We sell floor-care appliances and need a household robot that vacuums and mops on its own, then parks at our existing base station.
Buyers live in flats with hard floors, rugs and low furniture, and run it daily while they are out.

1. Volume is 300,000 a year. Factory cost is at most 140 dollars, station excluded.
2. It works under furniture 100 mm off the floor and turns on the spot in a 420 mm gap, soft bristles not counted. Mass is at most 4.5 kg.
3. Rated power is 55 W from a 14.4 V battery, with 2.2 hours a charge at the normal setting. Suction is 20 kPa. It drives at 0.25 m/s or faster.
4. It holds 0.25 l of dust and 40 ml of water between visits to the station.
5. It crosses door sills 18 mm high, and stops at stairs and when lifted.
6. On one side it sweeps out square room corners and leaves no unwiped strip wider than 10 mm along a wall.
7. Damp cloths must not touch rugs with pile up to 10 mm.
8. Long hair must not stop it. The owner cleans it without tools.
9. Knocks against furniture, or 50 N pressed on its top, do no damage.
10. The station has two charging contacts 63 mm apart, 71.5 mm above the floor (20 V, 1.5 A). Two locating pins for 6 mm seats stand 56 mm apart at 43 mm, with a water nozzle midway (0.3 bar). A suction mouth, 25 wide and 40 high, is centred 60 mm up, 43° left of straight behind. Infrared beams guide the robot in.
11. It meets IEC 60335-1 and 60335-2-2 for unattended use.
12. We mould, press, machine and assemble in house. Suppliers cover castings, sintered and forged metal, extrusions, rubber, springs, textiles, motors and electronics.

# The design

**What the rooms ask of it**

1. **Loads.** At 4.00 kg the robot weighs 39 N. The hardest drive case is an 18 mm sill. On a 70 mm wheel the edge lies √(35² − 17²) = 30.6 mm ahead of the axle. If both wheels carry all the weight, each needs 39 × 0.0306 / 2 = 0.60 N·m.

2. **A round body, 350 across and 88 high.** It turns about its centre because the wheels' common axis passes through it. The parked mop pads reach furthest, 190 mm from the centre, so it sweeps a 380 mm circle.

**Seeing over the top, yet fitting under the sofa**

3. **A sinking lidar turret.** The scanner must look over the lid, which takes 19 mm. A fixed turret under the 100 mm limit would leave an 81 mm body. The blower's top is at 79 mm, and deck and lid add 6.5, so that fails. The turret therefore rises to 107 mm and sinks flush at 88.

4. **Spring up, crank down.** A spring lifts the turret and a 12 mm crank on a geared stepper only pushes it down. The spring gives about 4.4 N when down, so the crank needs at most 4.4 × 12 = 53 N·mm of the stepper's 80. A hand pressing on top moves the turret away from the crank and onto the chassis, not into the gears.

**Getting over sills**

5. **Wheels on sprung arms.** With rigid wheels, the belly at 10.2 mm would ground on an 18 mm sill and leave the wheels 7.8 mm in the air. Each wheel hangs on a 60 mm arm that drops 26°, or 26 mm. The spring pulls about 16 N on a 32 mm horn: 16 × 32 / 60 = 8.5 N at the wheel. A ramp on the nose rises to 20.2 mm.

6. **Wheel drive.** A brushless motor with Hall sensors also gives odometry. Three 12:48 stages make 64:1. Rated speed is 5,800 / 64 = 91 rpm, or 0.33 m/s. Peak torque is 0.012 × 64 = 0.77 N·m, about 0.60 after gear losses. That just equals the sill case.

**Wiping to the wall without a dry middle**

7. **Two spinning pads of 135 mm, the right one on a swinging gearbox.** Fixed side by side, the pads end 41 mm inside the body's flank and leave that strip dry. Fixed further apart, at 110 mm from the centre line, they would leave 85 mm dry between them. So the right pad swings 42° and moves 43 mm outward, to 2 mm beyond the flank. While it is out, about 41 mm stays dry between the pads, and the next lane covers it.

8. **One motor spins and lifts each pad.** Separate lifters would add two gear motors and their cost. Instead the last gear is a sleeve with a helical track. Two sprung shoes brake the spindle, so forward running screws it down 18 mm and then spins it, and reverse running lifts it. Raised, the pad clears the floor by 15 mm.

9. **Arms that give way.** Springs swing the mop and the side brush out. Small gear motors wind them in through a dog that pushes one way only, so a knock folds the arm without turning the motor.

10. **Corners.** A square corner lies 175 × √2 = 247 mm from the centre. The brush hub swings out to 194 mm and its tufts reach 68 further, to 262.

**Dust and hair**

11. **A floating roller.** The housing hangs on two pins and rides on the floor by its own weight. A cam lifts it 6 mm. The motor gives 10,500 / 7.75 = 1,355 rpm.

12. **Hair is cut inside the roller.** Two toothed steel blades lie between combs, 0.8 mm below their tips. A slanted ring at the idle end slides one blade 3 mm to and fro each turn. The guard below comes off when two latches are pinched, without tools.

13. **Air path.** Air passes the roller throat, bellows, bin, filter and blower. The emptying window of 15 × 21.5 mm sees 0.02 × 322 = 6.5 N at 20 kPa, which would draw in plain 0.5 mm rubber. A steel plate backs that flap.

**Power and layout**

14. **Battery in front, blower and mops behind.** The 420 g pack sits 88 mm ahead of the axle and helps keep the caster loaded. It stores 14.4 × 5.2 = 75 Wh.

15. **Leads and hoses.** The motors and sensors plug into one board above the battery, through keyed plugs. Leads to the turret, wheel arms and swing pivots have slack. The tank has a vent that also serves as overflow.

**Materials and processes at 300,000 a year**

- Most covers, wheels and ducts are moulded ABS, the low-cost choice. Outer walls are about 2 to 3 mm, and most tall walls have 0.6° draft.
- The chassis is flame-retardant PC-ABS, because it carries the boards and surrounds the battery unattended. The pack itself lies on the bottom cover. Plain ABS there would feed a fire, so that cover is moulded in the chassis's grade, which costs more and adds 31 g.
- The wheel, mop and roller gear cases are glass-filled nylon, which holds the gear centres. Gears are moulded acetal running on nylon. One first gear serves five of the six trains, and one wheel case serves both sides.
- Tyres, bellows and the side brush's soft arms are moulded TPE. Foam and flat rubber are die cut.
- Hair blades are stamped, hardened and ground. The swing dogs are metal injection moulded, as small steel shapes in quantity.
- Bought: motors, blower, scanner, vision module, pump, battery, filter, bearings, sensors and screws.

**Order of assembly**

1. Build wheel arms, mop gearboxes, roller module, brush arm and turret aside.
2. Fit the gear motors, most sensors, vision module, guides and bumper to the chassis.
3. From below, fit tank, roller module, brush arm, caster and battery. Close with the bottom cover and nine screws, then snap on the side brush.
4. From above, fit wheel arms, hoods, mop drives, pump, blower, dust duct and turret.
5. Fit and plug in the main board, then add rear wall, deck, bin and lid.
6. Push on the mops, which magnets hold.

For service, the lid, bin, filter, roller guard and pads come off by hand. The battery is behind the bottom cover.

**Check against the brief**

- Volume: moulding and stamping suit it; cavities, cycle and assembly times for 300,000 a year are to be worked out. Cost: not costed; the parts must be priced against 140 dollars before release. Shared gears, ABS covers and the combined spin and lift drive serve it.
- 100 mm furniture: met, 88 with the turret down. 420 mm gap: met, 380 with the mop and side brush swung in. Mass: met, 4.00 kg.
- 14.4 V: met. 55 W: to be tested; with the blower at its 40 W, 15 W remain for everything else.
- 2.2 hours: to be tested. It needs a mean draw of 75 / 2.2 = 34 W; at a steady 55 W it lasts 1.4 hours.
- 20 kPa: the blower is rated for it; leakage is to be tested. Speed: met, 0.33 m/s.
- Dust: met, about 0.28 l. Water: met, about 48 ml, of which the pump can draw about 44.
- Sills: to be tested, since torque has no margin and the nose ramp is steep. The wheels must be geared lower first: 0.25 m/s allows 0.33 / 0.25 = 1.3 times the torque. The edge also needs friction of 30.6 / 17 = 1.8, unless tread blocks hook it.
- Stairs and lifting: to be tested. Four cliff sensors look down, the front pair 19 mm ahead of the caster's contact. None looks behind the wheels; rear ones must be added for reversing. A drop sensor above each arm's pivot trips at about 20 mm of wheel drop.
- Corners: met, 262 against 247 mm. Wall strip: to be tested; the pad's rounded edge reaches 2 mm past the flank, so the strip depends on how closely the robot follows the wall.
- Rugs: to be tested. Level, the pads hang 15 mm above the wheels' footing, 5 clear of a 10 mm pile. If the caster sinks 4 mm less than the wheels, the pads' rear edge drops 4 × 170 / 128 = 5 mm and touches; then the lift must grow.
- Hair: to be tested; the blade drive is the least proven mechanism here. Cleaning without tools: met for roller, bin, filter and pads; the side brush unsnaps, at a pull not yet measured; missed for the caster, which can't be taken out by hand. Before release its wheel must be made to pull out by hand. Sprung seats for the axle in the fork, stops for the axle's ends and a grip have to be worked out, since the wheel's flat ends stand only 3 mm out of the fork. Whether the wheel then stays in over sills is to be tested.
- Knocks and 50 N: to be tested.
- Station: contact, pin, nozzle and mouth positions met (63 mm apart at 71.5, 56 at 43, midway, 43° at 60); the tank at 0.3 bar and homing on the infrared beams are to be tested. Safety standards: to be tested. The model still has a caster wheel that can't be pulled out by hand.

Trade-offs, still open:

- Winding the right mop in while its pad spins asks an estimated 0.057 N·m of a gear motor rated 0.06. So thin a margin on an estimate must be measured, or the motor made stronger.
- The spindle brake is estimated at 18 N·mm dry and 9 wet, against 6.4 to lift a wet pad. The shoes rub whenever the pad spins, so their wear must be worked out.
- The mop, roller and side brush motors have brushes that wear, in exchange for cost. A full charge a day makes 2.2 × 365 = 803 hours a year, so their life is to be tested; if short, brushless ones must replace them.

design.py (build123d, millimetres) builds the pieces and their assembly, and ends with product, the parts list, where each made piece names the folder of its shop programs. Part 1 of 5:

FILE: design.py
"""Robot vacuum and mop, 350 x 88: x right, y forward, z up."""
import math
from functools import cache

from build123d import *


# ---- Body
BODY_R, TOP, LID_R = 175, 88, 164
WALL, DRAFT, BOND, COVE, SHUT_OFF = 2.4, 0.6, 0.08, 1.2, 3.5  # the last two: the radius at a wall's root, and the lean of steel that shuts on steel
INNER_R, LEAN = BODY_R - WALL, math.tan(math.radians(DRAFT))
BELLY, COVER_IN, SKIRT, REAR_SKIRT, NOTCH_TOP, SHOULDER = 10.2, 13, 20.5, 30, 34.5, 86.5
NOSE_R, NOSE_TOP = (161.4, 169), 20.2
LABEL, CASTER_BLEND, RECESS_SEAM = (-50, 50, 70, 102), (52, 6, 1.4), ((92, -66), 55.5, -40, 20)
DISH, DISH_R, DISH_DEPTH = (109, 97), (36, 23), 2  # round the side brush: radii of rim and floor
WEDGE_W, WEDGE_Y, WEDGE_FLARE, WEDGE_RIM, WEDGE_H = 26, (-143, -156), (17, 21), 2.6, 6  # between the pads: inner width, from, to where it flares, outer and inner radius of the flare
DOCK_NOTCH, DOCK_TONGUE = (-7, 7, -169.5, -161), (-4.5, 4.5, -170, -164.5)
FLOOR_UNDER, FLOOR = 32.6, 35  # chassis floor
STAGE_UNDER, STAGE = 51, 53.2  # roof of the roller and battery bays
DECK_UNDER, DECK_RIM, DECK, DECK_SEAT, LID_UNDER = 81.5, 83.5, 84.5, 82.8, 85
BUMPER_END, REAR_END, GAP_SLANT = -3, -14, 0.82
BUMP, BUMP_SIDE, BUMP_TURN = 3, 1.2, 0.44  # the bumper's way back, to either side at its ends, and in degrees
MOP_NOTCH, SKIRT_STEP, BRUSH_NOTCH = (-47, -23), -20, (32.5, 61)  # degrees round the rim
VENT_Z, VENT_PITCH, VENT_H, VENTS = 39.5, 4.5, 2.2, 10
VENT_SLOTS, GROOVES = ((60, 77.3), (79.4, 96), (109, 126.5)), ((-100, -60), (60, 131))
PANEL_W, PANEL_TOP, WINDOW_W, WINDOW_H, WINDOW_Z = 96, 83, 91, 18, 71.5
CONTACT_X, CONTACT_W, CONTACT_H, CONTACT_R, SHEET = 31.5, 23, 12, 174.1, 0.46
CONTACT_A = math.degrees(math.asin(CONTACT_X / BODY_R))
RECESS_X, PORT_Z, PORT_FLOOR = 32.5, 43, -166
FUNNEL = ((RECESS_X, -173.2, 10.7, 28, 15.6), (31.8, -168.6, 9, 22.4, 13), (29.4, -164.4, 4, 12, 9.4), (28, -160.5, 0, 6.2, 6))  # a docking recess, from mouth to seat: x, y, slant, width, height
PANEL_SCREWS, PANEL_EAR_Y, WINDOW_PEG = ((52.5, 53), (52.5, 73)), (-159.6, -157.8), (17, 3)
HATCH_X, HATCH_Z, HATCH_A, HATCH_PIN, HATCH_OPEN = (-129, -111), (39.5, 80), -133.4, (170.3, -8.3), 40
GRILLE_A, GRILLE_Z, GRILLE_PITCH, GRILLE_SLOTS, GRILLE_H, GRILLE_BEVEL = -14.5, 51, 4.5, (15, 22, 25, 25, 22, 15), 1.4, 1
SPEAKER_R, SPEAKER_Z = 169.5, GRILLE_Z
FRAME_W, FRAME_H, FRAME_Z, GLASS_Y, LAMP_X, LENS_X, LENS_Z = 124, 47, 54.5, 167, 48.5, (-19.5, -6.5, 6.5, 19.5), 65
SIDE_WINDOW_A = 14.5
SIDE_WINDOW = ((BODY_R - 1) * math.sin(math.radians(SIDE_WINDOW_A)), 57)  # y, z
STRIP_R, STRIP_UNDER, STRIP_TOP, STRIP_SCREWS = 170, 22.4, 24.4, (5, 29, 68, 118, 146, 175)
STRIP_PEG, STRIP_PEGS = (2.5, 1.2), (13, 20, 160, 167)  # pegs beside the side posts lead a knock into the shell
GUIDE_POSTS = ((156, 46), (-156, 46), (-34, 152))
BUMPER_SPRING = (135, 83, 100, 38.3)  # x, from y, to y, z
BUMPER_SENSOR = (106, 114)
REAR_LUGS, LUG_Z = ((149, -62), (-158.5, -28), (56, -151), (-56, -151)), 43
COVER_WELLS = ((97, -21), (156, -11), (86, 80), (33, 121), (-77, 131), (-117, 95), (-135, -48), (-150, -64))
COVER_TAIL = (22, -156)
DECK_POSTS = ((138, -76), (-148, -52), (-67, -143), (52, -140), (120, 104), (-120, 104), (58, 146), (-58, 146))
LID_MAGNETS = ((95, 110), (-95, 110), (38, -138), (-38, -138))
CLIFFS = ((153.5, 27, 90), (-153.5, 27, 90), (53, 147, -20), (-53, 147, 20))
RIM_WALLS, LOW_RIM_WALLS, BULKHEAD_TOP = ((-6, 8), (18, 24), (40, 48.5), (53, 59.5), (120.5, 127), (131.5, 140), (158, 186)), ((210, 218), (235, 247)), 68  # degrees
REAR_BULKHEADS = (((-57, -27), (-102.5, -27)), ((-102.5, -44), (-153, -44)), ((108, -44), (153, -44)))
EXHAUST_WALLS = (((36, -121), (62, -131.5), (100, -131.5), (103.5, -135)), ((37, -146.5), (46, -159.5)))
FRONT_BULKHEADS = (((78, 106), (117, 106)), ((78, 87), (126, 87)), ((46, 108.5), (46, 130), (40, 136)))  # each side
CARPET, WALL_SENSOR, CAMERA_LEGS = (33.5, 149.5), (161.3, 34.5), ((16, 154), (-16, 154))

# ---- Gears: 20 degrees, pinions shifted out and wheels in
SHIFT, BACKLASH, PINION_Z, GEAR_Z = 0.3, 0.14, 12, 48
MODULES, PINION_L, PIN_SEAT, GEAR_GATE_R = (0.5, 0.7, 0.8), 4.5, 1.98, 3
STAGE_RATIO = GEAR_Z / PINION_Z
GEAR_X = [sum(MODULES[:k + 1]) * (PINION_Z + GEAR_Z) / 2 for k in range(3)]  # 15, 36 and 60 from the motor
ARM, CASE_DEPTH, PLATE, GEAR_L = GEAR_X[2], 10, 2, 9.7
CASE_R = (13, 20, 22)
CASE_SCREWS = ((22, 15.2), (22, -15.2), (45.5, 19), (45.5, -19))
MOTOR_D, MOTOR_SCREWS = 24.4, ((0, 8.5), (0, -8.5))
WHEEL_MOTOR_L, MOP_MOTOR_L, ROLLER_MOTOR_L, BRUSH_MOTOR_L = 18, 25, 31, 18
MICRO_SCREW, MICRO_PLATE, MICRO_GAP = 4.5, 1.6, 3.2
SWING_TEETH_Z, SWING_FINGER_Z, FINGER, FINGER_R = (3.3, 7.3), (8.3, 11), 30, (3.4, 6.2)  # from the gear motor's front
DOG_R, DOG_SLEEVE, DOG_POST_R, DOG_POST_D = 9, 4.6, 8.6, 4

# ---- Wheels and caster
WHEEL_D, WHEEL_W, WHEEL_X, TREAD_BLOCKS, RIM_D = 70, 22, 109.5, 14, 60
AXLE_Z, CASE_X, DROP = WHEEL_D / 2, 134, 26
HORN, HORN_W, SPRING_X, SPRING_ANCHOR = 32, 8, 139.3, -18
HOOD_ROOF, JOURNAL_D, SADDLE_X = AXLE_Z + CASE_R[2], 28.4, (113.6, 117.8)
HOOD_SCREWS = ((100.5, 77.6), (155.5, 9), (100.3, -8))
FLAG_R, FLAG_W, FLAG_T, FLAG_A = CASE_R[2] - 1, 7, 1.7, (-10, 20)  # the drop sensor's flag on the arm's pivot, and the angles of drop between which it is seen
DROP_SENSOR = (CASE_X - PLATE - FLAG_W / 2, ARM)
CASTER_Y, CASTER_D, CASTER_WHEEL_D, CASTER_W, TRAIL = 137, 50, 26, 21, 9
CASTER_END_D, CASTER_HUB_D, CASTER_DOME = 19.5, 17, (3.5, 18)  # the barrel at its ends; the dome's lowest point and its rim

# ---- Roller
ROLLER_Y, ROLLER_R, ROLLER_L, CORE_D, CORE_WALL, WIRE_X, ROLLER_TURN = 32, 20, 160, 24, 2, 27, 108
COMB_R, COMB_T, COMB_PITCH, COMB_GAP, COMB_Z = 15, 4, 3, 1.2, (-79.5, 70.5)
RIDGE_W, RIDGE_A, RIDGE_TWIST, RIDGE_L, BUNCHES = (10.4, 4.6), 58, 64, 77, 20  # the V: width at foot and crest, angle at its apex; twist, length and tufts of each leg
BLADE_L, BLADE_W, BLADE_T, BLADE_BEVEL, BLADE_STROKE, BLADE_PLAY = 133.8, 28.4, 0.3, 20, 3, 0.04
SHELL_RIBS, SHELL_PEG, SHUTTLE, PUSH_ROD = (-45, -15, 15, 45), (4, 2.5), (3, 9, -68, -59.75), (6, 3)  # peg and rod: distance from the axis, diameter
SWASH_X, SWASH_D, SWASH_A = 79.4, (8, 16), math.degrees(math.atan(BLADE_STROKE / 2 / PUSH_ROD[0]))  # the slanted ring that works the blade
SWASH_FLOOR = SWASH_X - ROLLER_L / 2 - BLADE_STROKE + 0.3
BRISTLE_R, MOUTH, WIRE_L, ROLLER_SCREW = ROLLER_R, 15.2, 40, (10.9, 76.5)  # the module's weight presses the bristles on the floor; the screws' seat and place
HOUSING_X, HOUSING_R, GUARD_Z, ROLLER_PIVOT, ROLLER_LIFT, ROLLER_SINK = 85, 24, 3, 76, 7.8, 2
GUARD, HOOK_X, GUARD_SEAMS, GUARD_NOTCH = (-103.5, 98, 0, 63), 38, (-86, -58, 0, 58, 86), (0, 25)
LATCH, LATCH_TOP, LATCH_TRAVEL, LATCH_WELL = (33.2, 64.2, 0, 12), 8.5, 3, (43, 55, -1, 10.6)
LATCH_POST, LATCH_NOSE, LATCH_CATCH, LATCH_SCREW, LATCH_SPRING = (56.5, 60.5, 5.2, 7.6), 2.5, ROLLER_R + 1.1, (38, 4.6), (30, 41.5, 8.9, 6.3)  # the spring: from x, to x, y, z
SCRAPER_TABS, SCRAPER_TAB, SCRAPER_T, SCRAPER_STUD = (-75, -20, 20, 75), (8, 6), 0.8, (2.6, 12.3)
ROLLER_TEETH, ROLLER_LEAN = (62, 20, 30), 82
ROLLER_GEAR_X = (MODULES[0] * (PINION_Z + ROLLER_TEETH[0]) / 2, MODULES[0] * (PINION_Z + ROLLER_TEETH[0]) / 2 + MODULES[2] * sum(ROLLER_TEETH[1:]) / 2)
ROLLER_CASE_R, ROLLER_CASE_SCREWS, ROLLER_EAR = (13.5, 18.3, 14.8), ((5, 14.5), (5, -14.5), (30.5, 15.5), (30.5, -15.5)), 26.6
ROLLER_CAM, ROLLER_LEAD, LEVER_X, LEVER_Y = (83, 62.5), (96.5, 60), (71.5, 76), 68.5
PADDLE, PADDLE_Z, CAM_R, CAM_THROW, CAM_Z, CAM_TAIL = (73, 84, 68.8, 71.6), (54.6, 59.7), 8.1, 3.3, (2, 5), 135
ROLLER_BEARING = (7, 11, 3)  # ball bearing MR117
ROLLER_STUB = 4.9  # square
THROAT, THROAT_TOP = (-32, 32, 9, 25), 44.3  # the rim slopes, and is level when the roller is lifted
THROAT_Y, THROAT_BAY, ROOF_UNDER, ROOF = (THROAT[2] + THROAT[3]) / 2, (-38, 38, 4.4, 34.6), 59, 61.2
FOLD, FOLDS, BELLOWS_WALL, CUFF, BELLOWS_FLANGE, BELLOWS_BEAD = 3, 2, 0.9, 2.4, 1, 0.7

# ---- Side brush
BRUSH_PIVOT, BRUSH_ARM, BRUSH_OUT, BRUSH_SWING = (79, 127.5), 54, 17.5, 56
BRUSH_TOP, BRUSH_SPLIT, BRUSH_UNDER, BRUSH_TEETH, SECTOR_TEETH = 32, 21.5, 13.5, 36, 42
BRUSH_LAST = MODULES[2] * (PINION_Z + BRUSH_TEETH) / 2
BRUSH_KINK = -math.degrees(math.acos((GEAR_X[1] ** 2 + BRUSH_ARM ** 2 - BRUSH_LAST ** 2) / (2 * GEAR_X[1] * BRUSH_ARM)))
SWING_MOTOR = (BRUSH_PIVOT[0] - MODULES[2] * (PINION_Z + SECTOR_TEETH) / 2, BRUSH_PIVOT[1])
BRUSH_HOME, BRUSH_SECTOR_Z, BRUSH_PINION_A = (114, 82), (28, 31), 150
COIL_WIRE, COIL_R, COIL_PITCH, COIL_TURN, COIL_PRELOAD = 1.1, 13.75, 1.3, 1305, 120  # the arm's torsion spring
COIL_A, COIL_Z, COIL_BEND, COIL_LEG, COIL_PEG_R, COIL_HOOK = -19, 37.1, 2.5, 20.5, 18.3, 0.8
BADGE_D = 18
TUFTS, TUFT_ROOT, TUFT_Z, TUFT_L, TUFT_SET, TUFT_LEAN, TUFT_DIP = (56, -34), 32, 7, 47, 8, -31.5, 13.5  # TUFT_SET lies in the rubber arm
BRUSH_HUB_D, BRUSH_RING_D, RUBBER_T, RUBBER_W, RUBBER_SPUR, RUBBER_DROP = 22, 27, 4.8, (2.7, -5.2), (3.6, 2.5), ((24.5, 7.2), (37, 3.7))  # the arms: edges beside the tuft, spur, middle (r, z)
TUFT_BENT = 5.35  # by the floor, at the tip
BRUSH_LUG, BRUSH_LUG_R, BRUSH_SLIT, BRUSH_BARB, BRUSH_LEDGE = (-26, -14), 20, 3.2, 0.45, 6.75  # stop lug in degrees; the snap that holds the hub

# ---- Mops
MOP_PIVOT, MOP_OUT, MOP_SWING = (88, -47), -69, 42
LEFT_MOP, LEFT_MOP_A = (-66.5, -103), -20
PAD_D, PAD_T, PAD_Z, DISC_D, DISC_CAP_D, MOP_LIFT, RECESS_R = 135, 8, 15, 126, 35, 15, 70
BACKING_T, PILE_LOOP, PILE_PITCH = 3, (2.8, 2.6), 4.3  # a loop of yarn: across, and how far it stands out
MOP_LID, MOP_EAR, MOP_PEG, NOZZLE_A = 47.3, 26, (30, 15), -26
TRACK_TURN, TRACK_HALF, LUG_TOP, SLEEVE_TOP, SPINDLE_D, STEM = 270, 2.75, 70.5, 73.5, 10, 6
LUG_HALF, LUG_PEAK, LUG_END = 2.3, 2.6, 0.95  # half of the lug's width, and of its height at the middle and the ends
MOP_PRESS, MOP_FLOAT = 3, 4.5  # a level floor pushes the sprung disc back by the first
MOP_STROKE = MOP_LIFT + MOP_PRESS
TRACK_PITCH = MOP_STROKE * 360 / TRACK_TURN
HUB_D, HUB_Z, DOME_TOP, CAP_FLOOR, DRIVE_PIN_R, DRIVE_PIN_D = 29.5, (26.5, 28), 29.4, 19.6, 12, 3.6
SHOE, SHOE_Z, SHOE_NOSE, BRAKE_END = (4.4, 6.8, 9, 4.1), 39.4, 3, 19.5  # brake shoe: width, from, to, height
MOP_TEETH, MOP_MESH, MOP_PINION_A, MOP_SWING_FACE = 72, 108, 168, 44
MOP_LEAD, MOP_ANCHOR, MOP_SPRING_Z = (92, -4.5), (149.7, -52.8), 54.5

# ---- Lidar
LIDAR_Y, TURRET_D, TURRET_TOP, LIDAR_LIFT, BEZEL_W, BEZEL_Y = 72.5, 57, 107, 19, 70, (72.5, 110.5)
BUTTONS, BEZEL_SCREWS, BUTTON_BOARD_Z, HEADROOM_Y = (115, 133), ((8, 124), (-8, 124)), 77.4, 140.2
CARRIAGE_Z, CARRIAGE_FLOOR, GUIDE_R, GUIDE_A = 74, 76.6, 35, (7, 235)
COLUMN, COLUMN_L, BUSH_FOOT, BUSH_TOP, PIN_TOP, SPRING_WELL = (-30.5, 114.5), 65, 55, 81.45, 83, 25  # the long guide, with the lifting spring round it
CAGE_SCREW_R, CAGE_SCREW_A, SCANNER_SCREWS = 21.6, (90, 210, 330), ((11, 0), (-11, 0))
CRANK_L, CRANK_PIN, CRANK_X, CRANK_Z, STEPPER_Y = 12, 4, -18, 52.5, 123
CARRIAGE_SPLIT, LEDGE_Y, LEDGE_TOP = 75.5, (109.9, 112.9), 57.5
STRAP_SPAN, STRAP_PAD, STRAP_GAP = 22, (10, 7, 1.5), 1.2
STEPPER_STRAP_Z, PUMP_STRAP_Z = CRANK_Z + 5 + STRAP_GAP, FLOOR + 12 + STRAP_GAP

# ---- Air, water and boards
BIN, BIN_SHELF, BIN_STEP, BIN_TOP, BIN_WALL = (-55.5, 55.5, -66, 0.5), (-42, 42, -10, 30), 63.6, 80, 2.4
BIN_LID_Z, BIN_SEAL, BIN_HINGE, BIN_OPEN = BIN_TOP + 1, (4, 1.5), (-69.5, BIN_TOP), 145  # the seal's width and thickness; the hinge's y and z
LID_KNUCKLE, BIN_KNUCKLE, KNUCKLE_D, BIN_CATCH, BIN_LATCH = (43.2, 47.3), (47.5, 52.5), 5.4, 69, (-7, 7, 31.3, 32.7)
HINGE_PIN, LID_OFF = (2, 1.5, 8), 160  # a light coiled pin, as fitted, springs into the moulded hole; how far the lid is taken away
FILTER, FILTER_LAP, BIN_OUTLET, OUTLET_FLAP, OUTLET_X = (-38, 38, 44, 76), 1.5, (-54.5, -39.5, 45.5, 67), (-56, -38, 44, 72.5), -54.4
BAY_X, BAY_FRONT, OUTLET_SEAT = 55.2, 35.8, (-62, -32, FLOOR, BIN_TOP)
FAN, FAN_R, FAN_Z, FAN_EARS, PLENUM_Y, PLENUM_LOW = (-2, -113), 31, 52, (45, 135, 250), -67.8, 49.4
DUCT_W, DUCT_Z, DUCT_X, DUCT_EARS, HATCH_SPRING = 27, (39.5, 76.3), -57.8, ((-101, -55), (-93, -129)), (149, 167, 3, 71)
TANK, TANK_Z, TANK_EARS, TANK_BARBS = (-88, 68, -29, -3), (14, 30.6), ((-93, -21), (73, -24)), ((62.5, -16), (62.5, -9), (62.5, -23))  # in, out, vent
BARB_D, HOSE_D, OVERFLOW, HOSE_CLIP = 3.6, 4.5, (49, -72), (46, -125, 78.5)  # for silicone hose 3 x 4.5
PUMP, PUMP_BARBS = (-36, -133), ((-20.5, -4), (-20.5, 4), (-13, 4))
BIN_GATE, PLUG_PEG = (0, -33), -7
BATTERY, BATTERY_PLUG, BATTERY_LEAD, LIDAR_HOME, LIDAR_LEAD = (134, 37, 37, 87.8), (-92, 91.5), (-122.5, 80.9), (16, 61), (30, 59)
BOARD_Z, BOARD_T, BOARD_HOLE_D, BOARD_PROP = 65, 1.6, 2.7, (97.5, 72)
BOARD_OUTLINE = ((-100, 64), (-43, 64), (-43, 121), (0, 121), (0, 106), (43, 106), (43, 64), (100, 64), (100, 102), (48, 146), (-48, 146), (-100, 102))
BOARD_HOLES = ((90, 96), (-90, 96), (50, 70), (-50, 70), (38, 138), (-38, 138))
REAR_BOARD, REAR_BOARD_Y, REAR_BOARD_HOLES = (-24, 24, 54, 80), -164, ((19, 58), (-19, 58))
PILOT, SMALL_PILOT, CLEAR, SMALL_CLEAR = 2.0, 1.75, 2.8, 2.4  # for 2.5 and 2.2 thread-forming screws
PLUG_HOLE, SENSOR_STUB = 8, 6  # let a two-pole PH plug and a three-pole SH plug through
PEG_SEAT, MAGNET_SEAT = 3.92, 6.1  # a press fit for 4 mm pegs, and a seat with its glue line for 6 mm magnets


# ---- Outlines
def polar(r, a, about=(0, 0)):
    return about[0] + r * math.cos(math.radians(a)), about[1] + r * math.sin(math.radians(a))


def turned_by(point, a, about=(0, 0)):
    return polar(math.hypot(*point), a + math.degrees(math.atan2(point[1], point[0])), about)


def heading(a, b):
    return math.degrees(math.atan2(b[1] - a[1], b[0] - a[0]))


def disc(d, at=(0, 0)):
    return Face(Wire.make_circle(d / 2, Plane((*at[:2], 0))))


def discs(d, places):
    return [disc(d, at) for at in places]


def poly(points, r=0):
    points = list(points)
    if sum(a[0] * b[1] - a[1] * b[0] for a, b in zip(points, points[1:] + points[:1])) < 0:
        points.reverse()
    face = Face(Wire.make_polygon(points))
    return face.fillet_2d(r, face.vertices()) if r else face


def rect(x0, x1, y0, y1, r=0, grow=0):
    (x0, x1), (y0, y1) = sorted((x0, x1)), sorted((y0, y1))
    return poly([(x0 - grow, y0 - grow), (x1 + grow, y0 - grow), (x1 + grow, y1 + grow), (x0 - grow, y1 + grow)], r)


def oblong(w, h, at=(0, 0), r=0):
    return rect(at[0] - w / 2, at[0] + w / 2, at[1] - h / 2, at[1] + h / 2, r)


def belt(*circles):
    """The outline of a belt round circles (x, y, r), listed anticlockwise."""
    pairs = list(zip(circles, circles[1:] + circles[:1]))
    ways = [heading(a, b) - math.degrees(math.acos((a[2] - b[2]) / math.dist(a[:2], b[:2]))) for a, b in pairs]
    edges = []
    for (a, b), before, way in zip(pairs, ways[-1:] + ways[:-1], ways):
        edges.append(Edge.make_three_point_arc(*(polar(a[2], before + (way - before) % 360 * k / 2, a) for k in range(3))))
        edges.append(Edge.make_line(polar(a[2], way, a), polar(b[2], way, b)))
    return Face(Wire(edges))


def slot(a, b, d):
    return belt((*a, d / 2), (*b, d / 2))


def stadium(w, h, at=(0, 0)):
    dx, dy = max(w - h, 0) / 2, max(h - w, 0) / 2
    return slot((at[0] - dx, at[1] - dy), (at[0] + dx, at[1] + dy), min(w, h))


def sector(r0, r1, a0, a1, about=(0, 0), round_ends=False):
    arc = lambda r, a, b: Edge.make_three_point_arc(*(polar(r, v, about) for v in (a, (a + b) / 2, b)))

    def end(a, ra, rb, way):
        tip = polar((r1 - r0) / 2, a + way, polar((r0 + r1) / 2, a, about))
        return Edge.make_three_point_arc(polar(ra, a, about), tip, polar(rb, a, about)) if round_ends else Edge.make_line(polar(ra, a, about), polar(rb, a, about))

    return Face(Wire([arc(r1, a0, a1), end(a1, r1, r0, 90), arc(r0, a1, a0), end(a0, r0, r1, -90)]))


def ribbon(points, width):
    """A band of even width along a broken line."""
    ways = [heading(a, b) for a, b in zip(points, points[1:])]
    sides = []
    for at, a, b in zip(points, ways[:1] + ways, ways + ways[-1:]):
        half = ((b - a + 180) % 360 - 180) / 2
        sides.append([polar(width / 2 / math.cos(math.radians(half)), a + half + side, at) for side in (-90, 90)])
    return poly([s[0] for s in sides] + [s[1] for s in sides[::-1]])


def hexagon(flats):
    return poly(polar(flats / math.sqrt(3), 60 * k) for k in range(6))


def toothed(teeth, module, shift):
    """An involute spur gear with a tooth on +x."""
    pitch, pressure = teeth * module / 2, math.radians(20)
    base, tip, root = pitch * math.cos(pressure), pitch + module * (1 + shift), pitch - module * (1.25 - shift)
    involute = lambda a: math.tan(a) - a
    half = lambda r: math.degrees((math.pi / 2 + 2 * shift * math.tan(pressure) - BACKLASH / 2) / teeth + involute(pressure) - involute(math.acos(base / max(r, base))))
    radii, edges = (root, (root + tip) / 2 + 0.1 * module, tip), []
    for a in (360 * k / teeth for k in range(teeth)):
        up, down = [polar(r, a - half(r)) for r in radii], [polar(r, a + half(r)) for r in radii[::-1]]
        edges += [Edge.make_three_point_arc(*up), Edge.make_line(up[2], down[0]), Edge.make_three_point_arc(*down), Edge.make_line(down[2], polar(root, a + 360 / teeth - half(root)))]
    return Face(Wire(edges))


def meshing(angle, teeth, other, toward=0):
    """The angle of a gear of other teeth that lies toward that side of one standing at angle."""
    return (toward + 180 - 180 / other - (angle - toward) * teeth / other) % (360 / other)


def joined(first, *others):
    return first.fuse(*others).clean().face()


def both(points):
    return [(side * x, y) for x, y in points for side in (1, -1)]


# ---- Features
def prism(outlines, z0, z1, draft=DRAFT, on=Plane.XY):
    """Solids that have the outlines at z0 and narrow by the draft toward z1; walls up to 3 deep stay straight."""
    solids = []
    for face in outlines if isinstance(outlines, list) else outlines.faces():
        solid = Solid.extrude(face.moved(Pos(0, 0, z0)), (0, 0, z1 - z0))
        if draft and (abs(z1 - z0) > 3 or draft != DRAFT):
            solid = solid.draft([f for f in solid.faces() if abs(f.normal_at().Z) < 0.5], Plane((0, 0, z0), z_dir=(0, 0, z1 - z0)), draft)
        solids.append(solid.moved(on.location))
    return solids[0] if len(solids) == 1 else Compound(solids)


def boss(outlines, z0, z1, draft=DRAFT, on=Plane.XY):
    add(prism(outlines, z0, z1, draft, on))


def pocket(outlines, z0, z1, draft=DRAFT, on=Plane.XY):
    add(prism(outlines, z0, z1, draft, on), mode=Mode.SUBTRACT)


def bore(d, places, z0, z1, on=Plane.XY):
    """Pin holes and small seats, without draft."""
    pocket(discs(d, places), z0, z1, 0, on)


def pilot(d, places, z0, z1):
    """Holes for thread-forming screws, and other deep cored holes."""
    pocket(discs(d, places), z0, z1)


def lead_in(d, places, z0, z1):
    """Chamfers the mouths of holes, from the face at z0 to the depth z1."""
    pocket(discs(d + 2 * abs(z1 - z0), places), z0, z1, 45)


def spun(profile, at=(0, 0)):
    """A solid of revolution about z from (r, z) corners or from a face."""
    face = profile if isinstance(profile, Face) else poly(profile)
    return Solid.revolve(face.moved(Plane.XZ.location), 360, Axis.Z).moved(Pos(*at))


def level_edges(solid, z):
    return [edge for edge in solid.edges() if all(abs((edge @ t).Z - z) < 1e-4 for t in (0, 0.5, 1))]


def eased(solid, z, r):
    """The solid with its edges at that height rounded."""
    return solid.fillet(r, level_edges(solid, z))


def coved(outlines, z0, z1, r=COVE):
    """Drafted walls with a radius all round their roots."""
    plate, walls = prism(oblong(500, 500), z0, z0 - 1), []
    for outline in outlines:
        wall = prism(outline, z0, z1) + plate
        walls.append(wall.fillet(r, [edge for edge in level_edges(wall, z0) if edge.length < 499]) - plate)
    return walls


def drum(r, z0=0, z1=100):
    """A cylinder about the robot's axis, its seam at the side."""
    return prism(disc(2 * r), z0, z1, 0)


def shell_of(outline, r0, r1, side, draft=0):
    """The part of the rim between two radii that an outline (x, z) covers, seen from the front (side 1) or the rear (-1)."""
    return (prism(outline, -side * (BODY_R + 1), -side * 100, draft, Plane.XZ) & drum(r1)) - drum(r0)


def posts(places, z0, z1, under):
    """Tall screw posts, cored from below."""
    boss(discs(7.6, places), z0, z1)
    pocket(discs(3.8, places), under, z1 - 10.5)
    pilot(PILOT, places, z1, z1 - 9)


def studs(places, z0, z1, depth=7):
    """Short screw bosses."""
    boss(discs(6, places), z0, z1)
    pilot(PILOT, places, z1, z1 + math.copysign(depth, z0 - z1))


def barbs(places, top):
    """The ridges that keep hoses on their spigots."""
    r = BARB_D / 2
    add([spun([(0, top), (r - 0.2, top), (r + 0.1, top - 1.5), (r - 0.2, top - 2.3), (0, top - 2.3)], at) for at in places])


def dog_post(at, face, side, root, tip):
    """A post that ends a swing dog's turn: the dog's face points that way, the post stands to that side of it."""
    boss(disc(DOG_POST_D + 2 * LEAN * (abs(tip - root) - 2.5), turned_by((math.sqrt(DOG_POST_R ** 2 - DOG_POST_D ** 2 / 4), side * (DOG_POST_D / 2 + 0.02)), face, at)), root, tip)


def gate_relief(places, z0, z1):
    """Ring grooves in which the gate marks on the gears run free."""
    pocket([disc(2 * GEAR_GATE_R + 2.6, at) - disc(2 * GEAR_GATE_R - 2.2, at) for at in places], z0, z1)


def micro_motor_seat(at, angle, face, far):
    """Holes for a micro gear motor whose front lies at z = face on a plate that ends at far."""
    screws = [polar(MICRO_SCREW, angle + a, at) for a in (0, 180)]
    bore(4.2, [at], face, far)
    bore(1.8, screws, face, far)
    if abs(far - face) > MICRO_PLATE + 0.1:
        pocket(slot(*screws, 6.2), far, face + math.copysign(MICRO_PLATE, far - face))


ORIGIN = [(0, 0)]
MOP_SPINDLE = polar(ARM, MOP_OUT, MOP_PIVOT)
LEFT_MOP_MOTOR = polar(-ARM, LEFT_MOP_A, LEFT_MOP)
LEFT_MOP_SCREW = polar(-MOP_EAR, LEFT_MOP_A, LEFT_MOP_MOTOR)
MOP_SWING_MOTOR = polar(MODULES[2] * (PINION_Z + MOP_TEETH) / 2, MOP_MESH, MOP_PIVOT)
MOP_DOG_TURN, BRUSH_DOG_TURN = MOP_SWING * MOP_TEETH / PINION_Z, BRUSH_SWING * SECTOR_TEETH / PINION_Z
COIL_LEGS = [turned_by((COIL_LEG, side * COIL_BEND), BRUSH_OUT + COIL_A + a, BRUSH_PIVOT) for side, a in ((-1, 0), (1, COIL_TURN))]
COIL_TOP = COIL_Z + COIL_PITCH * COIL_TURN / 360
COIL_ANCHOR_A, COIL_HOOK_Z, COIL_WINDOW = BRUSH_OUT + COIL_A + COIL_TURN, COIL_TOP + 0.75, (3.7, 0.05, 2.5)
BRUSH_HUB = polar(BRUSH_ARM, BRUSH_OUT, BRUSH_PIVOT)
BRUSH_GEARS = [polar(x, BRUSH_KINK) for x in GEAR_X[:2]]
GUIDES = [polar(GUIDE_R, a) for a in GUIDE_A]
GUIDE_PINS = [(x, y + LIDAR_Y) for x, y in GUIDES]
CAGE_SCREWS = [polar(CAGE_SCREW_R, a) for a in CAGE_SCREW_A]
FAN_SCREWS = [polar(FAN_R + 5, a, FAN) for a in FAN_EARS]
STEPPER_STRAP = [(CRANK_X + side * STRAP_SPAN / 2, STEPPER_Y + 4.5) for side in (1, -1)]
PUMP_STRAP = [(PUMP[0], PUMP[1] + side * STRAP_SPAN / 2) for side in (1, -1)]
STRIP_PLACES = [polar(STRIP_R, a) for a in STRIP_SCREWS]
DUCT_PATH = [(DUCT_X, -47), (-78, -47), turned_by((143, -2.8), HATCH_A), turned_by((180, -2.8), HATCH_A)]
HATCH_AXIS = turned_by(HATCH_PIN, HATCH_A)
HATCH_FRAME, GRILLE_FRAME = Plane.XY.rotated((0, 0, HATCH_A)), Plane.XY.rotated((0, 0, GRILLE_A))
ROLLER_MOTOR = polar(ROLLER_GEAR_X[1], ROLLER_LEAN, (ROLLER_Y, ROLLER_R))
ROLLER_BOX = Plane((-HOUSING_X - PLATE, *ROLLER_MOTOR), x_dir=(0, *polar(-1, ROLLER_LEAN)), z_dir=(-1, 0, 0))
ROLLER_EARS = [tuple(ROLLER_BOX.to_local_coords(Vector(0, ROLLER_Y + side * ROLLER_EAR, ROLLER_R)))[:2] for side in (1, -1)]


# ---- Chassis and covers
def stage_outline(grow):
    half = [(102 + grow, 4.4 - grow), (102 + grow, 72 + grow), (77 + grow, 72 + grow), (77 + grow, 107 + grow)]
    return poly(half + [(-x, y) for x, y in half[::-1]], 2)


def mop_openings():
    """Ways for the spindles and water nozzles through floor and cover."""
    swept = sector(ARM - 11, ARM + 11, MOP_OUT - MOP_SWING, MOP_OUT, MOP_PIVOT, True)
    nozzle = sector(ARM - 3.5, ARM + 3.5, MOP_OUT - MOP_SWING + NOZZLE_A, MOP_OUT - MOP_SWING, MOP_PIVOT, True)
    return [joined(swept, nozzle), disc(22, LEFT_MOP), disc(7, polar(ARM, LEFT_MOP_A + NOZZLE_A, LEFT_MOP_MOTOR))]


def coil_anchor(width, v0, v1):
    """A patch across the fixed leg of the brush spring; v counts from the face that the leg bears on."""
    return oblong(width, v1 - v0, (COIL_PEG_R, COIL_BEND - COIL_WIRE / 2 + (v0 + v1) / 2)).moved(on(BRUSH_PIVOT, 0, COIL_ANCHOR_A))


def rim_wall(a0, a1):
    return sector(165.2, 168, a0 + 0.5, a1 - 0.5, round_ends=True)

@cache
def make_chassis():
    with BuildPart() as p:
        nose = poly([(-180, -161), (180, -161), (180, 146), (84, 146), (48, 160), (-48, 160), (-84, 146), (-180, 146)])
        floor = joined(disc(337) & nose, disc(344) & rect(-180, 180, -161, -16))
        boss(floor, FLOOR_UNDER, FLOOR)
        # walls of the exhaust channel, the rim and the bulkheads
        walls = [*coved([*(ribbon(line, 2.6) for line in EXHAUST_WALLS), *(rim_wall(*a) for a in RIM_WALLS), *(ribbon([(s * 81, 145), (s * 65, 151.2)], 2.8) for s in (1, -1))], FLOOR, DECK_UNDER),
                 *coved([*(rim_wall(*a) for a in LOW_RIM_WALLS), *(ribbon(line, 2.8) for line in REAR_BULKHEADS)], FLOOR, BULKHEAD_TOP),
                 *coved([ribbon([(s * x, y) for x, y in line], 2.8) for line in FRONT_BULKHEADS for s in (1, -1)], FLOOR, BOARD_Z - 3)]
        add([wall & prism(floor, FLOOR, TOP, 0) for wall in walls])
        # bays for roller and battery
        boss(stage_outline(WALL), FLOOR, STAGE)
        add(eased(prism(stage_outline(0), FLOOR_UNDER, STAGE_UNDER), STAGE_UNDER, COVE), mode=Mode.SUBTRACT)
        boss(rect(-71, 71, 66.1, 108.9), STAGE_UNDER, COVER_IN + 0.2)
        pocket(rect(-68.5, 68.5, 68.5, 107.2), COVER_IN + 0.2, STAGE_UNDER)
        boss([rect(s * (BATTERY[0] / 2 + 0.1), s * 69, y, y + 1.8) for s in (1, -1) for y in (84, 97)], STAGE_UNDER, COVER_IN + 6)
        pocket(rect(-72, -68, BATTERY_PLUG[1] - 4.2, BATTERY_PLUG[1] + 4.2), COVER_IN, FLOOR_UNDER - 1)  # way to the battery's plug
        pocket(slot((ROLLER_PIVOT, 0), (ROLLER_PIVOT, ROLLER_R), 5.2), -72, 72, 0, Plane.YZ)
        lever_way = joined(rect(LEVER_X[0] - 0.4, LEVER_X[1] + 0.8, LEVER_Y - 1.2, LEVER_Y + 13), rect(*PADDLE, 0, 0.4))
        pocket([rect(-101, -50, 14, 64, 3), lever_way, disc(PLUG_HOLE, ROLLER_LEAD), disc(SENSOR_STUB, LIDAR_LEAD)], STAGE, STAGE_UNDER)
        pocket(lever_way, STAGE_UNDER - COVE, STAGE_UNDER)
        # wheel openings, with the lower halves of the arms' bearings
        for s in (1, -1):
            pocket(poly([(s * x, y) for x, y in [(107, -37.5), (133, -37.5), (133, -24), (148.8, -24), (148.8, 73.8), (140, 75.8), (107, 75.8), (107, 44.4), (129.5, 44.4), (129.5, 38), (107, 38)]], 1.5), FLOOR, FLOOR_UNDER)
            add(prism(disc(JOURNAL_D + 4.4, (ARM, AXLE_Z)), s * SADDLE_X[0], s * SADDLE_X[1], 0, Plane.YZ) & prism(rect(s * SADDLE_X[0], s * SADDLE_X[1], 40, 80), FLOOR, 15))
            bore(JOURNAL_D + 0.25, [(ARM, AXLE_Z)], s * 112, s * 119, Plane.YZ)
            boss(rect(s * 148.8, s * 152.8, ARM - 5, ARM + 5), FLOOR_UNDER, FLOOR_UNDER - 2.6)
            bore(6.2, [(ARM, AXLE_Z)], s * 148, s * 151.4, Plane.YZ)
        # walls of the bin bay, and ribs under the main board
        boss([rect(BAY_X, BAY_X + 2.8, -62, 2.5), rect(-BAY_X - 2.8, -BAY_X, -30, 2.5), *(rect(s * 45.2, s * 49, 0.2, 3.6) for s in (1, -1))], FLOOR, DECK_UNDER)
        pocket(disc(8, BIN_GATE), FLOOR, FLOOR - 0.8)  # room for the bin's gate mark
        add(coved([ribbon([(s * 56, 6), (s * 56, 11), (s * 101, 11)], 2.6) for s in (1, -1)] + [sector(41, 43.6, *a, (0, LIDAR_Y), True) for a in ((22, 52), (146, 164), (206, 236), (304, 334))], STAGE, BOARD_Z - 1))
        boss(ribbon([(-45, 3), (-45, BAY_FRONT), (45, BAY_FRONT), (45, 3)], 2.4), STAGE, DECK_UNDER)
        # raised roof over the bellows; notch that grips the right mop's hose
        boss(rect(*THROAT_BAY, 0, 2.1), STAGE, ROOF)
        pocket(rect(*THROAT_BAY, 2), FLOOR_UNDER, ROOF_UNDER)
        pocket(rect(*THROAT, 2), ROOF, ROOF_UNDER)
        pocket(oblong(10, HOSE_D).moved(Location((*HOSE_CLIP[:2], 0), 68)), DECK_UNDER, HOSE_CLIP[2] - HOSE_D / 2)
        add(prism(rect(*FILTER[:2], PLENUM_Y - 2, PLENUM_Y), FLOOR, FILTER[2] + FILTER_LAP) & plenum_mouth(0.05))  # sill of the plenum
        boss(sector(23.4, 24.9, 150, 390, FAN), FLOOR, FLOOR + 1.5)  # locates the plenum for welding
        # mop gearboxes: pivots, stop, spring anchor and the swing motor's pedestal
        pocket([*mop_openings(), disc(10.2, MOP_PIVOT), disc(10.2, LEFT_MOP_MOTOR), disc(28.6, BRUSH_PIVOT)], FLOOR, FLOOR_UNDER)
        pocket(sector(13, BRUSH_LUG_R + 0.4, BRUSH_OUT - BRUSH_SWING + BRUSH_LUG[0] - 0.1, BRUSH_OUT + BRUSH_LUG[1] + 0.1, BRUSH_PIVOT), FLOOR, FLOOR_UNDER)  # both stops of the brush arm
        boss(disc(4.4, turned_by((GEAR_X[1] + 4, CASE_R[1] + 2.7), MOP_OUT, MOP_PIVOT)), FLOOR, FLOOR + 10)
        boss(disc(4.4, MOP_ANCHOR), FLOOR, MOP_SPRING_Z + 4)
        boss(oblong(1.8, 12).moved(Location((*MOP_ANCHOR, 0), 115)), FLOOR, MOP_SPRING_Z - 4)
        boss(oblong(17.4, 15.4, MOP_SWING_MOTOR, 3), FLOOR, MOP_SWING_FACE + MICRO_PLATE)
        for face, side in ((MOP_PINION_A - FINGER, -1), (MOP_PINION_A + MOP_DOG_TURN, 1)):
            dog_post(MOP_SWING_MOTOR, face, side, FLOOR, MOP_SWING_FACE + SWING_FINGER_Z[1])
        pocket(oblong(13.4, 11.4, MOP_SWING_MOTOR, 1), FLOOR_UNDER, MOP_SWING_FACE)
        micro_motor_seat(MOP_SWING_MOTOR, 0, MOP_SWING_FACE, MOP_SWING_FACE + MICRO_PLATE)
        micro_motor_seat(ROLLER_CAM, 0, STAGE_UNDER, STAGE)
        micro_motor_seat(SWING_MOTOR, 90, FLOOR, FLOOR_UNDER)
        # posts for the brush arm's dog and spring, and those that end the roller cam's turn
        dog_post(SWING_MOTOR, BRUSH_PINION_A - 2 * FINGER, -1, FLOOR_UNDER, FLOOR - SWING_FINGER_Z[1])
        boss(coil_anchor(4, -4, 0.05), FLOOR, COIL_TOP + 2.5)
        boss(coil_anchor(2.4, -1, COIL_HOOK), COIL_HOOK_Z, COIL_TOP + 2.5)  # hook over the spring's leg, moulded through the floor
        pocket(coil_anchor(*COIL_WINDOW), FLOOR, FLOOR_UNDER)
        boss([disc(3.2, turned_by((7, s * 3.62), roller_cam_angle(a) + CAM_TAIL, ROLLER_CAM)) for s, a in ((1, -ROLLER_SINK), (-1, ROLLER_LIFT))], STAGE, STAGE + 2.7)
        # caster bearing, lidar guides and the stepper's cradle
        boss(disc(11.4, (0, CASTER_Y)), FLOOR, FLOOR + 14)
        pocket(disc(8.4, (0, CASTER_Y)), FLOOR_UNDER, FLOOR + 1)
        pilot(4.5, [(0, CASTER_Y)], FLOOR + 14, FLOOR)
        boss(discs(7, GUIDE_PINS), STAGE, CARRIAGE_Z - LIDAR_LIFT)
        bore(2.97, GUIDE_PINS, STAGE + 2, PIN_TOP - 30)
        boss(disc(11.6, COLUMN), FLOOR, BUSH_FOOT - LIDAR_LIFT)
        boss(joined(disc(11.6, COLUMN), oblong(8, 3, (COLUMN[0], COLUMN[1] - 5.2))), FLOOR_UNDER, SPRING_WELL - 2)
        boss(disc(7.6, COLUMN), SPRING_WELL - 2, PIN_TOP - COLUMN_L - 1.5)
        pocket(disc(7.9, COLUMN), BUSH_FOOT - LIDAR_LIFT, SPRING_WELL)
        bore(3.96, [COLUMN], SPRING_WELL, PIN_TOP - COLUMN_L)
        lead_in(3.96, [COLUMN], SPRING_WELL, SPRING_WELL - 0.5)
        boss([oblong(12, 2, (CRANK_X, STEPPER_Y + y)) for y in (1.5, 7.5)], FLOOR, CRANK_Z - 5)
        boss([oblong(3.4, 8, (CRANK_X + s * 7.75, STEPPER_Y + 4.5)) for s in (1, -1)], FLOOR, CRANK_Z + 2)
        boss([oblong(10, 2, (CRANK_X, STEPPER_Y + y)) for y in (-1, 21)], FLOOR, CRANK_Z - 2.6)
        # bumper: guide posts and spring troughs
        boss(discs(8.4, GUIDE_POSTS), FLOOR_UNDER, STRIP_TOP + 0.1)
        boss(discs(4, GUIDE_POSTS), STRIP_TOP + 0.1, STRIP_UNDER)
        pocket(discs(4.2, GUIDE_POSTS), FLOOR + COVE, STRIP_TOP + 2.2)
        x, y = BUMPER_SPRING[:2]
        boss([ribbon([(s * x - 4.5, y + 8), (s * x - 4.5, y - 1), (s * x + 4.5, y - 1), (s * x + 4.5, y + 8)], 2) for s in (1, -1)], FLOOR, FLOOR + 8)
        # speaker cradle
        boss(rect(SPEAKER_R - 4, SPEAKER_R + 1.6, -16, 16), FLOOR, SPEAKER_Z + 3, on=GRILLE_FRAME)
        pocket([rect(SPEAKER_R - 1.56, SPEAKER_R, -14.05, 14.05), rect(SPEAKER_R - 5, SPEAKER_R + 3, -12.2, 12.2)], SPEAKER_Z + 3, SPEAKER_Z - 14, 0, GRILLE_FRAME)
        pocket([rect(SPEAKER_R - 5, SPEAKER_R - 1.56, -12.2, 12.2), rect(SPEAKER_R, SPEAKER_R + 3, -12.2, 12.2)], SPEAKER_Z, FLOOR, 0, GRILLE_FRAME)
        # posts and bosses
        posts(DECK_POSTS, FLOOR, DECK_UNDER, FLOOR_UNDER)
        posts(DUCT_EARS, FLOOR, DUCT_Z[1] - 2, FLOOR_UNDER)
        posts([h for h in BOARD_HOLES if h[1] > 90], FLOOR, BOARD_Z, FLOOR_UNDER)
        studs([h for h in BOARD_HOLES if h[1] < 90], STAGE, BOARD_Z, 9.5)
        boss(discs(3.6, both([BOARD_PROP])), STAGE, BOARD_Z - 0.05)  # bear the push on the outer plugs
        studs(FAN_SCREWS, FLOOR, FAN_Z, 15)
        studs(STEPPER_STRAP, FLOOR, STEPPER_STRAP_Z, 15)
        studs(PUMP_STRAP, FLOOR, PUMP_STRAP_Z, 12)
        studs([LEFT_MOP_SCREW], FLOOR, MOP_LID, 11)
        studs(REAR_LUGS, FLOOR, LUG_Z, 8)
        boss(discs(6, both(HOOD_SCREWS)), FLOOR_UNDER, FLOOR - 8)
        bore(PILOT, both(HOOD_SCREWS), FLOOR, FLOOR - 6.6)
        boss(discs(6, [*COVER_WELLS, COVER_TAIL, *TANK_EARS]), FLOOR, FLOOR + 6.5)
        bore(PILOT, [*COVER_WELLS, COVER_TAIL, *TANK_EARS], FLOOR_UNDER, FLOOR + 5)
        boss(rect(-5.4, -3.6, -3, 7).moved(Location((*WALL_SENSOR, 0), SIDE_WINDOW_A)), FLOOR, FLOOR + 3)  # keeps the wall sensor square
        # holes for screws, sensors, leads and hoses
        pocket([*discs(CLEAR, [*CAMERA_LEGS, WALL_SENSOR]), *discs(SENSOR_STUB - 0.06, [*CLIFFS, CARPET]), *discs(PEG_SEAT, [BRUSH_HOME, *both([BUMPER_SENSOR]), (BATTERY_PLUG[0] + PLUG_PEG, BATTERY_PLUG[1])]), *discs(HOSE_D + 0.2, [*TANK_BARBS, OVERFLOW]),
                disc(PLUG_HOLE, MOP_LEAD), oblong(13, 6.8, BATTERY_LEAD, 2)], FLOOR, FLOOR_UNDER)
        bore(PEG_SEAT, [LIDAR_HOME], STAGE, STAGE_UNDER)
    return p.part


def mop_recess(grow):
    """The raised part of the underside, above both pads."""
    r, y = RECESS_R + grow, LEFT_MOP[1]
    face = joined(disc(2 * r, LEFT_MOP), slot((-LEFT_MOP[0], y), (MOP_SPINDLE[0], y), 2 * r), rect(LEFT_MOP[0] - 10, MOP_SPINDLE[0] - 5, -190, y + 5))
    return face.fillet_2d(16 - grow, [v for v in face.vertices() if abs(v.X) < 1])


def cover_tray(inset):
    """The bottom cover as a solid tray without its recess, its outside moved in by inset."""
    top, low = FLOOR_UNDER - 0.2, BELLY + (COVER_IN - BELLY) * inset / 2
    front = spun([(0, low), (NOSE_R[0] - inset * 0.15, low), (NOSE_R[1] - inset * 1.2, NOSE_TOP), (0, NOSE_TOP)]) & prism(rect(-180, 180, -20, 180), 0, 40, 0)
    return front + (spun([(0, low), (162 - inset / 2, low), (172.1 - inset, SKIRT + inset / 2), (172.3 - inset * 0.95, top), (0, top)]) & cover_rear())


def cover_rear():
    """Where the cover's wall is high."""
    return prism(rect(-230, 230, -230, -15), 0, 40, SHUT_OFF)


def dish(lift):
    """The hollow round the side brush, raised by lift."""
    (rim, floor), low, high = DISH_R, BELLY + lift, BELLY + DISH_DEPTH + lift
    side = Edge.make_three_point_arc((rim, low), ((rim + floor) / 2, high - DISH_DEPTH / 4), (floor, high))
    return spun(Face(Wire([side, *Wire.make_polygon([(floor, high), (0, high), (0, low), (rim, low)], close=False).edges()])), DISH)


def wedge_outline(grow, flare):
    """A bell that opens toward the rear, between the pads."""
    x, (front, neck), r = WEDGE_W / 2 + grow, WEDGE_Y, 6 + grow
    bell = joined(rect(-x, x, front + grow, -190, r), rect(-x - flare, x + flare, neck, -190))
    return (bell - discs(2 * flare, both([(x + flare, neck)]))).face()


def brush_gap():
    """Where the nose is cut away for the brush arm."""
    return prism(sector(150, 173, BRUSH_NOTCH[0] - 2.9, BRUSH_NOTCH[1] + 4.4), FLOOR, COVER_IN, SHUT_OFF)


@cache
def make_bottom_cover():
    with BuildPart() as p:
        add(cover_tray(0) - eased(prism(mop_recess(0), BELLY - 1, REAR_SKIRT), REAR_SKIRT, COVE))
        add(cover_tray(2) - prism(mop_recess(2), BELLY - 1, FLOOR), mode=Mode.SUBTRACT)
        add(prism(sector(171, BODY_R, MOP_NOTCH[0] + 1.6, MOP_NOTCH[1] - 1), REAR_SKIRT, FLOOR_UNDER - 0.2))
        boss(sector(172.3, BODY_R, MOP_NOTCH[0] + 2, MOP_NOTCH[1] - 1.3), FLOOR_UNDER - 0.2, NOTCH_TOP - 0.2)
        # wedge between the pads, which runs out toward the rear; the dock's catch goes into its notch
        ramp = spun([(0, REAR_SKIRT - WEDGE_H), (154, REAR_SKIRT - WEDGE_H), (172, REAR_SKIRT - 0.4), (172, REAR_SKIRT), (0, REAR_SKIRT)])
        add(prism(wedge_outline(WEDGE_RIM, WEDGE_FLARE[0]) - wedge_outline(0, WEDGE_FLARE[1]), REAR_SKIRT, REAR_SKIRT - WEDGE_H - 1, 2) & ramp)
        pocket(rect(*DOCK_NOTCH) - rect(*DOCK_TONGUE), REAR_SKIRT, REAR_SKIRT + 1.2)
        # dish round the side brush
        add(dish(1.25) & drum(NOSE_R[0]))
        add(dish(0), mode=Mode.SUBTRACT)
        # caster well
        boss(disc(CASTER_D + 4.6, (0, CASTER_Y)), COVER_IN, 17.8)
        add(spun([(0, BELLY), (CASTER_D / 2 + 1.5, BELLY), (CASTER_D / 2 + 0.6, BELLY + 1), (CASTER_D / 2 + 0.5, 17.8), (0, 17.8)], (0, CASTER_Y)), mode=Mode.SUBTRACT)
        across, behind, deep = CASTER_BLEND
        add(spun([(0, BELLY), (across / 2, BELLY), (across / 2 - behind, BELLY + deep), (0, BELLY + deep)], (0, CASTER_Y - behind)), mode=Mode.SUBTRACT)
        # recess for the rating label, and the seam above the right pad
        pocket(rect(*LABEL, 3), BELLY, BELLY + 0.4)
        about, r, *ends = RECESS_SEAM
        pocket(sector(r - 0.5, r + 0.5, *ends, about), REAR_SKIRT, REAR_SKIRT + 0.5)
        # walls behind the bumper and beside the wheels
        boss([sector(160.9, 163.3, *a) for a in ((-5, 9), (68, 82), (106.5, 151), (168, 185))], COVER_IN + 0.5, FLOOR_UNDER - 0.2)
        boss([rect(s * 104.7, s * 107.1, -30, 53) for s in (1, -1)], COVER_IN, FLOOR_UNDER - 0.2)
        # screw wells
        boss(discs(11.4, COVER_WELLS), COVER_IN, FLOOR_UNDER)
        pocket(discs(8, COVER_WELLS), BELLY, FLOOR_UNDER - 2)
        boss(disc(6, COVER_TAIL), FLOOR_UNDER - 0.2, FLOOR_UNDER)
        bore(CLEAR, [*COVER_WELLS, COVER_TAIL], FLOOR_UNDER, REAR_SKIRT)
        # pads under the bumper's tabs, caps under the roller's pins, the brush arm's peg
        boss([ribbon([(x - math.copysign(u, x), y + v) for u, v in ((4.3, 5), (4.3, -4), (1.5, -4))], 1.6) for x, y in GUIDE_POSTS], COVER_IN, STRIP_UNDER - 0.1)
        boss([oblong(1.8, 4.8, (s * 69.6, ROLLER_PIVOT)) for s in (1, -1)], COVER_IN, ROLLER_R - 2.6)
        add(brush_gap(), mode=Mode.SUBTRACT)
        boss(disc(10, BRUSH_PIVOT), COVER_IN, BRUSH_UNDER)
        boss(disc(6, BRUSH_PIVOT), BRUSH_UNDER, BRUSH_UNDER + 4.5)
        bore(2.6, [BRUSH_PIVOT], BRUSH_UNDER + 4.5, COVER_IN)
        # openings
        pocket([rect(*GUARD, 9, 1), disc(14.3, CARPET), *(stadium(14.3, 6.3).moved(Location((x, y, 0), a)) for x, y, a in CLIFFS)], BELLY, COVER_IN)
        pocket(sector(BRUSH_ARM - 19, BRUSH_ARM + 19, BRUSH_OUT - BRUSH_SWING, BRUSH_OUT + 10, BRUSH_PIVOT, True), BELLY, COVER_IN + 2.5, 0)
        pocket([poly([(s * x, y) for x, y in [(107, -37.5), (134, -37.5), (134, -26), (148.6, -26), (148.6, 53.5), (107, 53.5)]], 1.5) for s in (1, -1)], FLOOR_UNDER, BELLY - 1)
        pocket([*mop_openings(), disc(HOSE_D + 0.2, OVERFLOW)], FLOOR_UNDER, REAR_SKIRT)
    return p.part


def bin_corners(grow):
    half = [(BIN[1] + grow, BIN[2] - grow), (BIN[1] + grow, BIN[3] + grow), (BIN_SHELF[1] + grow, BIN[3] + grow), (BIN_SHELF[1] + grow, BIN_SHELF[3] + grow)]
    return half + [(-x, y) for x, y in half[::-1]]


def bin_outline(grow):
    return poly(bin_corners(grow), 3)


def bezel_outline(grow):
    return slot((0, BEZEL_Y[0]), (0, BEZEL_Y[1]), BEZEL_W + 2 * grow)


@cache
def make_deck():
    with BuildPart() as p:
        boss(joined(disc(2 * LID_R), disc(334) & rect(-180, 180, 12, 180)), DECK_UNDER, DECK_RIM)
        boss(disc(2 * LID_R - 3), DECK_RIM, DECK)  # a finger nail gets under the lid
        boss(disc(32, MOP_PIVOT), DECK_UNDER, DECK_UNDER - 3)
        bore(28.3, [MOP_PIVOT], DECK_UNDER - 3, DECK_UNDER)
        bore(5.6, DECK_POSTS, DECK, DECK_SEAT)
        bore(MAGNET_SEAT, LID_MAGNETS, DECK, DECK - 2)
        boss(discs(8.4, BEZEL_SCREWS), DECK_UNDER, BUTTON_BOARD_Z + BOARD_T)
        bore(5.2, BEZEL_SCREWS, DECK, BUTTON_BOARD_Z)
        bin_way = joined(bin_outline(1), rect(*BIN_LATCH, 1, 2), *(rect(s * LID_KNUCKLE[0], s * BIN_KNUCKLE[1], BIN_HINGE[0] - 5, BIN[2] + 2, 1, 1) for s in (1, -1)))
        pocket([bin_way, disc(TURRET_D + 4.2, (0, LIDAR_Y)), *discs(CLEAR, DECK_POSTS), disc(9, (0, BUTTONS[0])), slot((0, BUTTONS[1]), (0, HEADROOM_Y - 1), 9)], DECK, DECK_UNDER, 0)
        # the column sets the deck; the guide pins stand in slots that point to it
        seats = lambda g: [disc(4.15 + g, COLUMN), *(slot(*(polar(v, heading(COLUMN, at), at) for v in (-0.6, 0.6)), 3.4 + g) for at in GUIDE_PINS)]
        pocket(seats(0), DECK_UNDER, PIN_TOP + 0.2)
        pocket(seats(1), DECK_UNDER, DECK_UNDER + 0.5, 45)
        lead_in(28.3, [MOP_PIVOT], DECK_UNDER - 3, DECK_UNDER - 2.2)
    return p.part


@cache
def make_lid():
    with BuildPart() as p:
        boss(disc(2 * LID_R), DECK, TOP)
        fillet(p.edges().group_by(Axis.Z)[-1], 1.2)
        pocket(disc(2 * LID_R - 6), DECK, LID_UNDER)
        boss(discs(9, LID_MAGNETS), LID_UNDER, DECK)
        bore(MAGNET_SEAT, LID_MAGNETS, DECK, DECK + 2)
        pocket(bezel_outline(0.4), TOP, LID_UNDER)
    return p.part


@cache
def make_bezel():
    with BuildPart() as p:
        boss(bezel_outline(0), DECK, TOP)
        pocket(bezel_outline(-1.6), DECK, TOP - 1.8)
        boss(disc(TURRET_D + 4, (0, LIDAR_Y)), TOP - 1.8, DECK_UNDER + 0.2)
        pocket(disc(TURRET_D + 1, (0, LIDAR_Y)), DECK_UNDER, TOP)
        boss(discs(5, BEZEL_SCREWS), TOP - 1.8, BUTTON_BOARD_Z + BOARD_T)
        pilot(SMALL_PILOT, BEZEL_SCREWS, BUTTON_BOARD_Z + BOARD_T, TOP - 2.2)
        add(prism([rect(x - 0.4, x + 0.4, 30, 150) for x in range(-32, 33, 2)], TOP, TOP - 0.2) & prism(bezel_outline(-1) - disc(TURRET_D + 3, (0, LIDAR_Y)), TOP, TOP - 1), mode=Mode.SUBTRACT)
    return p.part


# ---- Rear wall and what it carries
def rim_shell(lip_r, keep):
    """Half of the white rim: a wall with a rounded shoulder and a lip; keep is its plan."""
    section = poly([(INNER_R + 0.15, SKIRT), (BODY_R - 0.1, SKIRT), (BODY_R, SHOULDER - 0.5), (lip_r + 1.4, SHOULDER + 0.6), (lip_r, SHOULDER + 0.6), (lip_r, DECK_RIM + 1.6), (INNER_R, DECK_RIM + 0.4), (INNER_R, SKIRT + 8)])
    for corner, r in (((BODY_R, SHOULDER - 0.5), 4), ((INNER_R, DECK_RIM + 0.4), 1.6)):
        section = section.fillet_2d(r, [section.vertices().sort_by_distance((*corner, 0))[0]])
    return spun(section).rotate(Axis.Z, -90 * math.copysign(1, keep.center().Y)) & prism(keep, 0, 100, 0)


def rim_plan(end, side):
    """One side of the slanted gaps between bumper and rear wall."""
    half = [(185, end - 10 * GAP_SLANT), (155, end + 20 * GAP_SLANT)]
    return poly([(185, side * 185), *half, *((-x, y) for x, y in half[::-1]), (-185, side * 185)])


def panel_outline(grow):
    face = rect(-PANEL_W / 2, PANEL_W / 2, 0, PANEL_TOP, 0, grow)
    return face.fillet_2d(11 + grow, face.vertices().group_by(Axis.Y)[-1])


def hatch_outline(grow):
    return rect(*HATCH_X, *HATCH_Z, 4 + grow, grow)


def grille_slots(grow=0, y=polar(BODY_R - GRILLE_BEVEL, GRILLE_A)[1]):
    return [stadium(w + 2 * grow, GRILLE_H + 2 * grow, (y, GRILLE_Z + (k - (len(GRILLE_SLOTS) - 1) / 2) * GRILLE_PITCH)) for k, w in enumerate(GRILLE_SLOTS)]
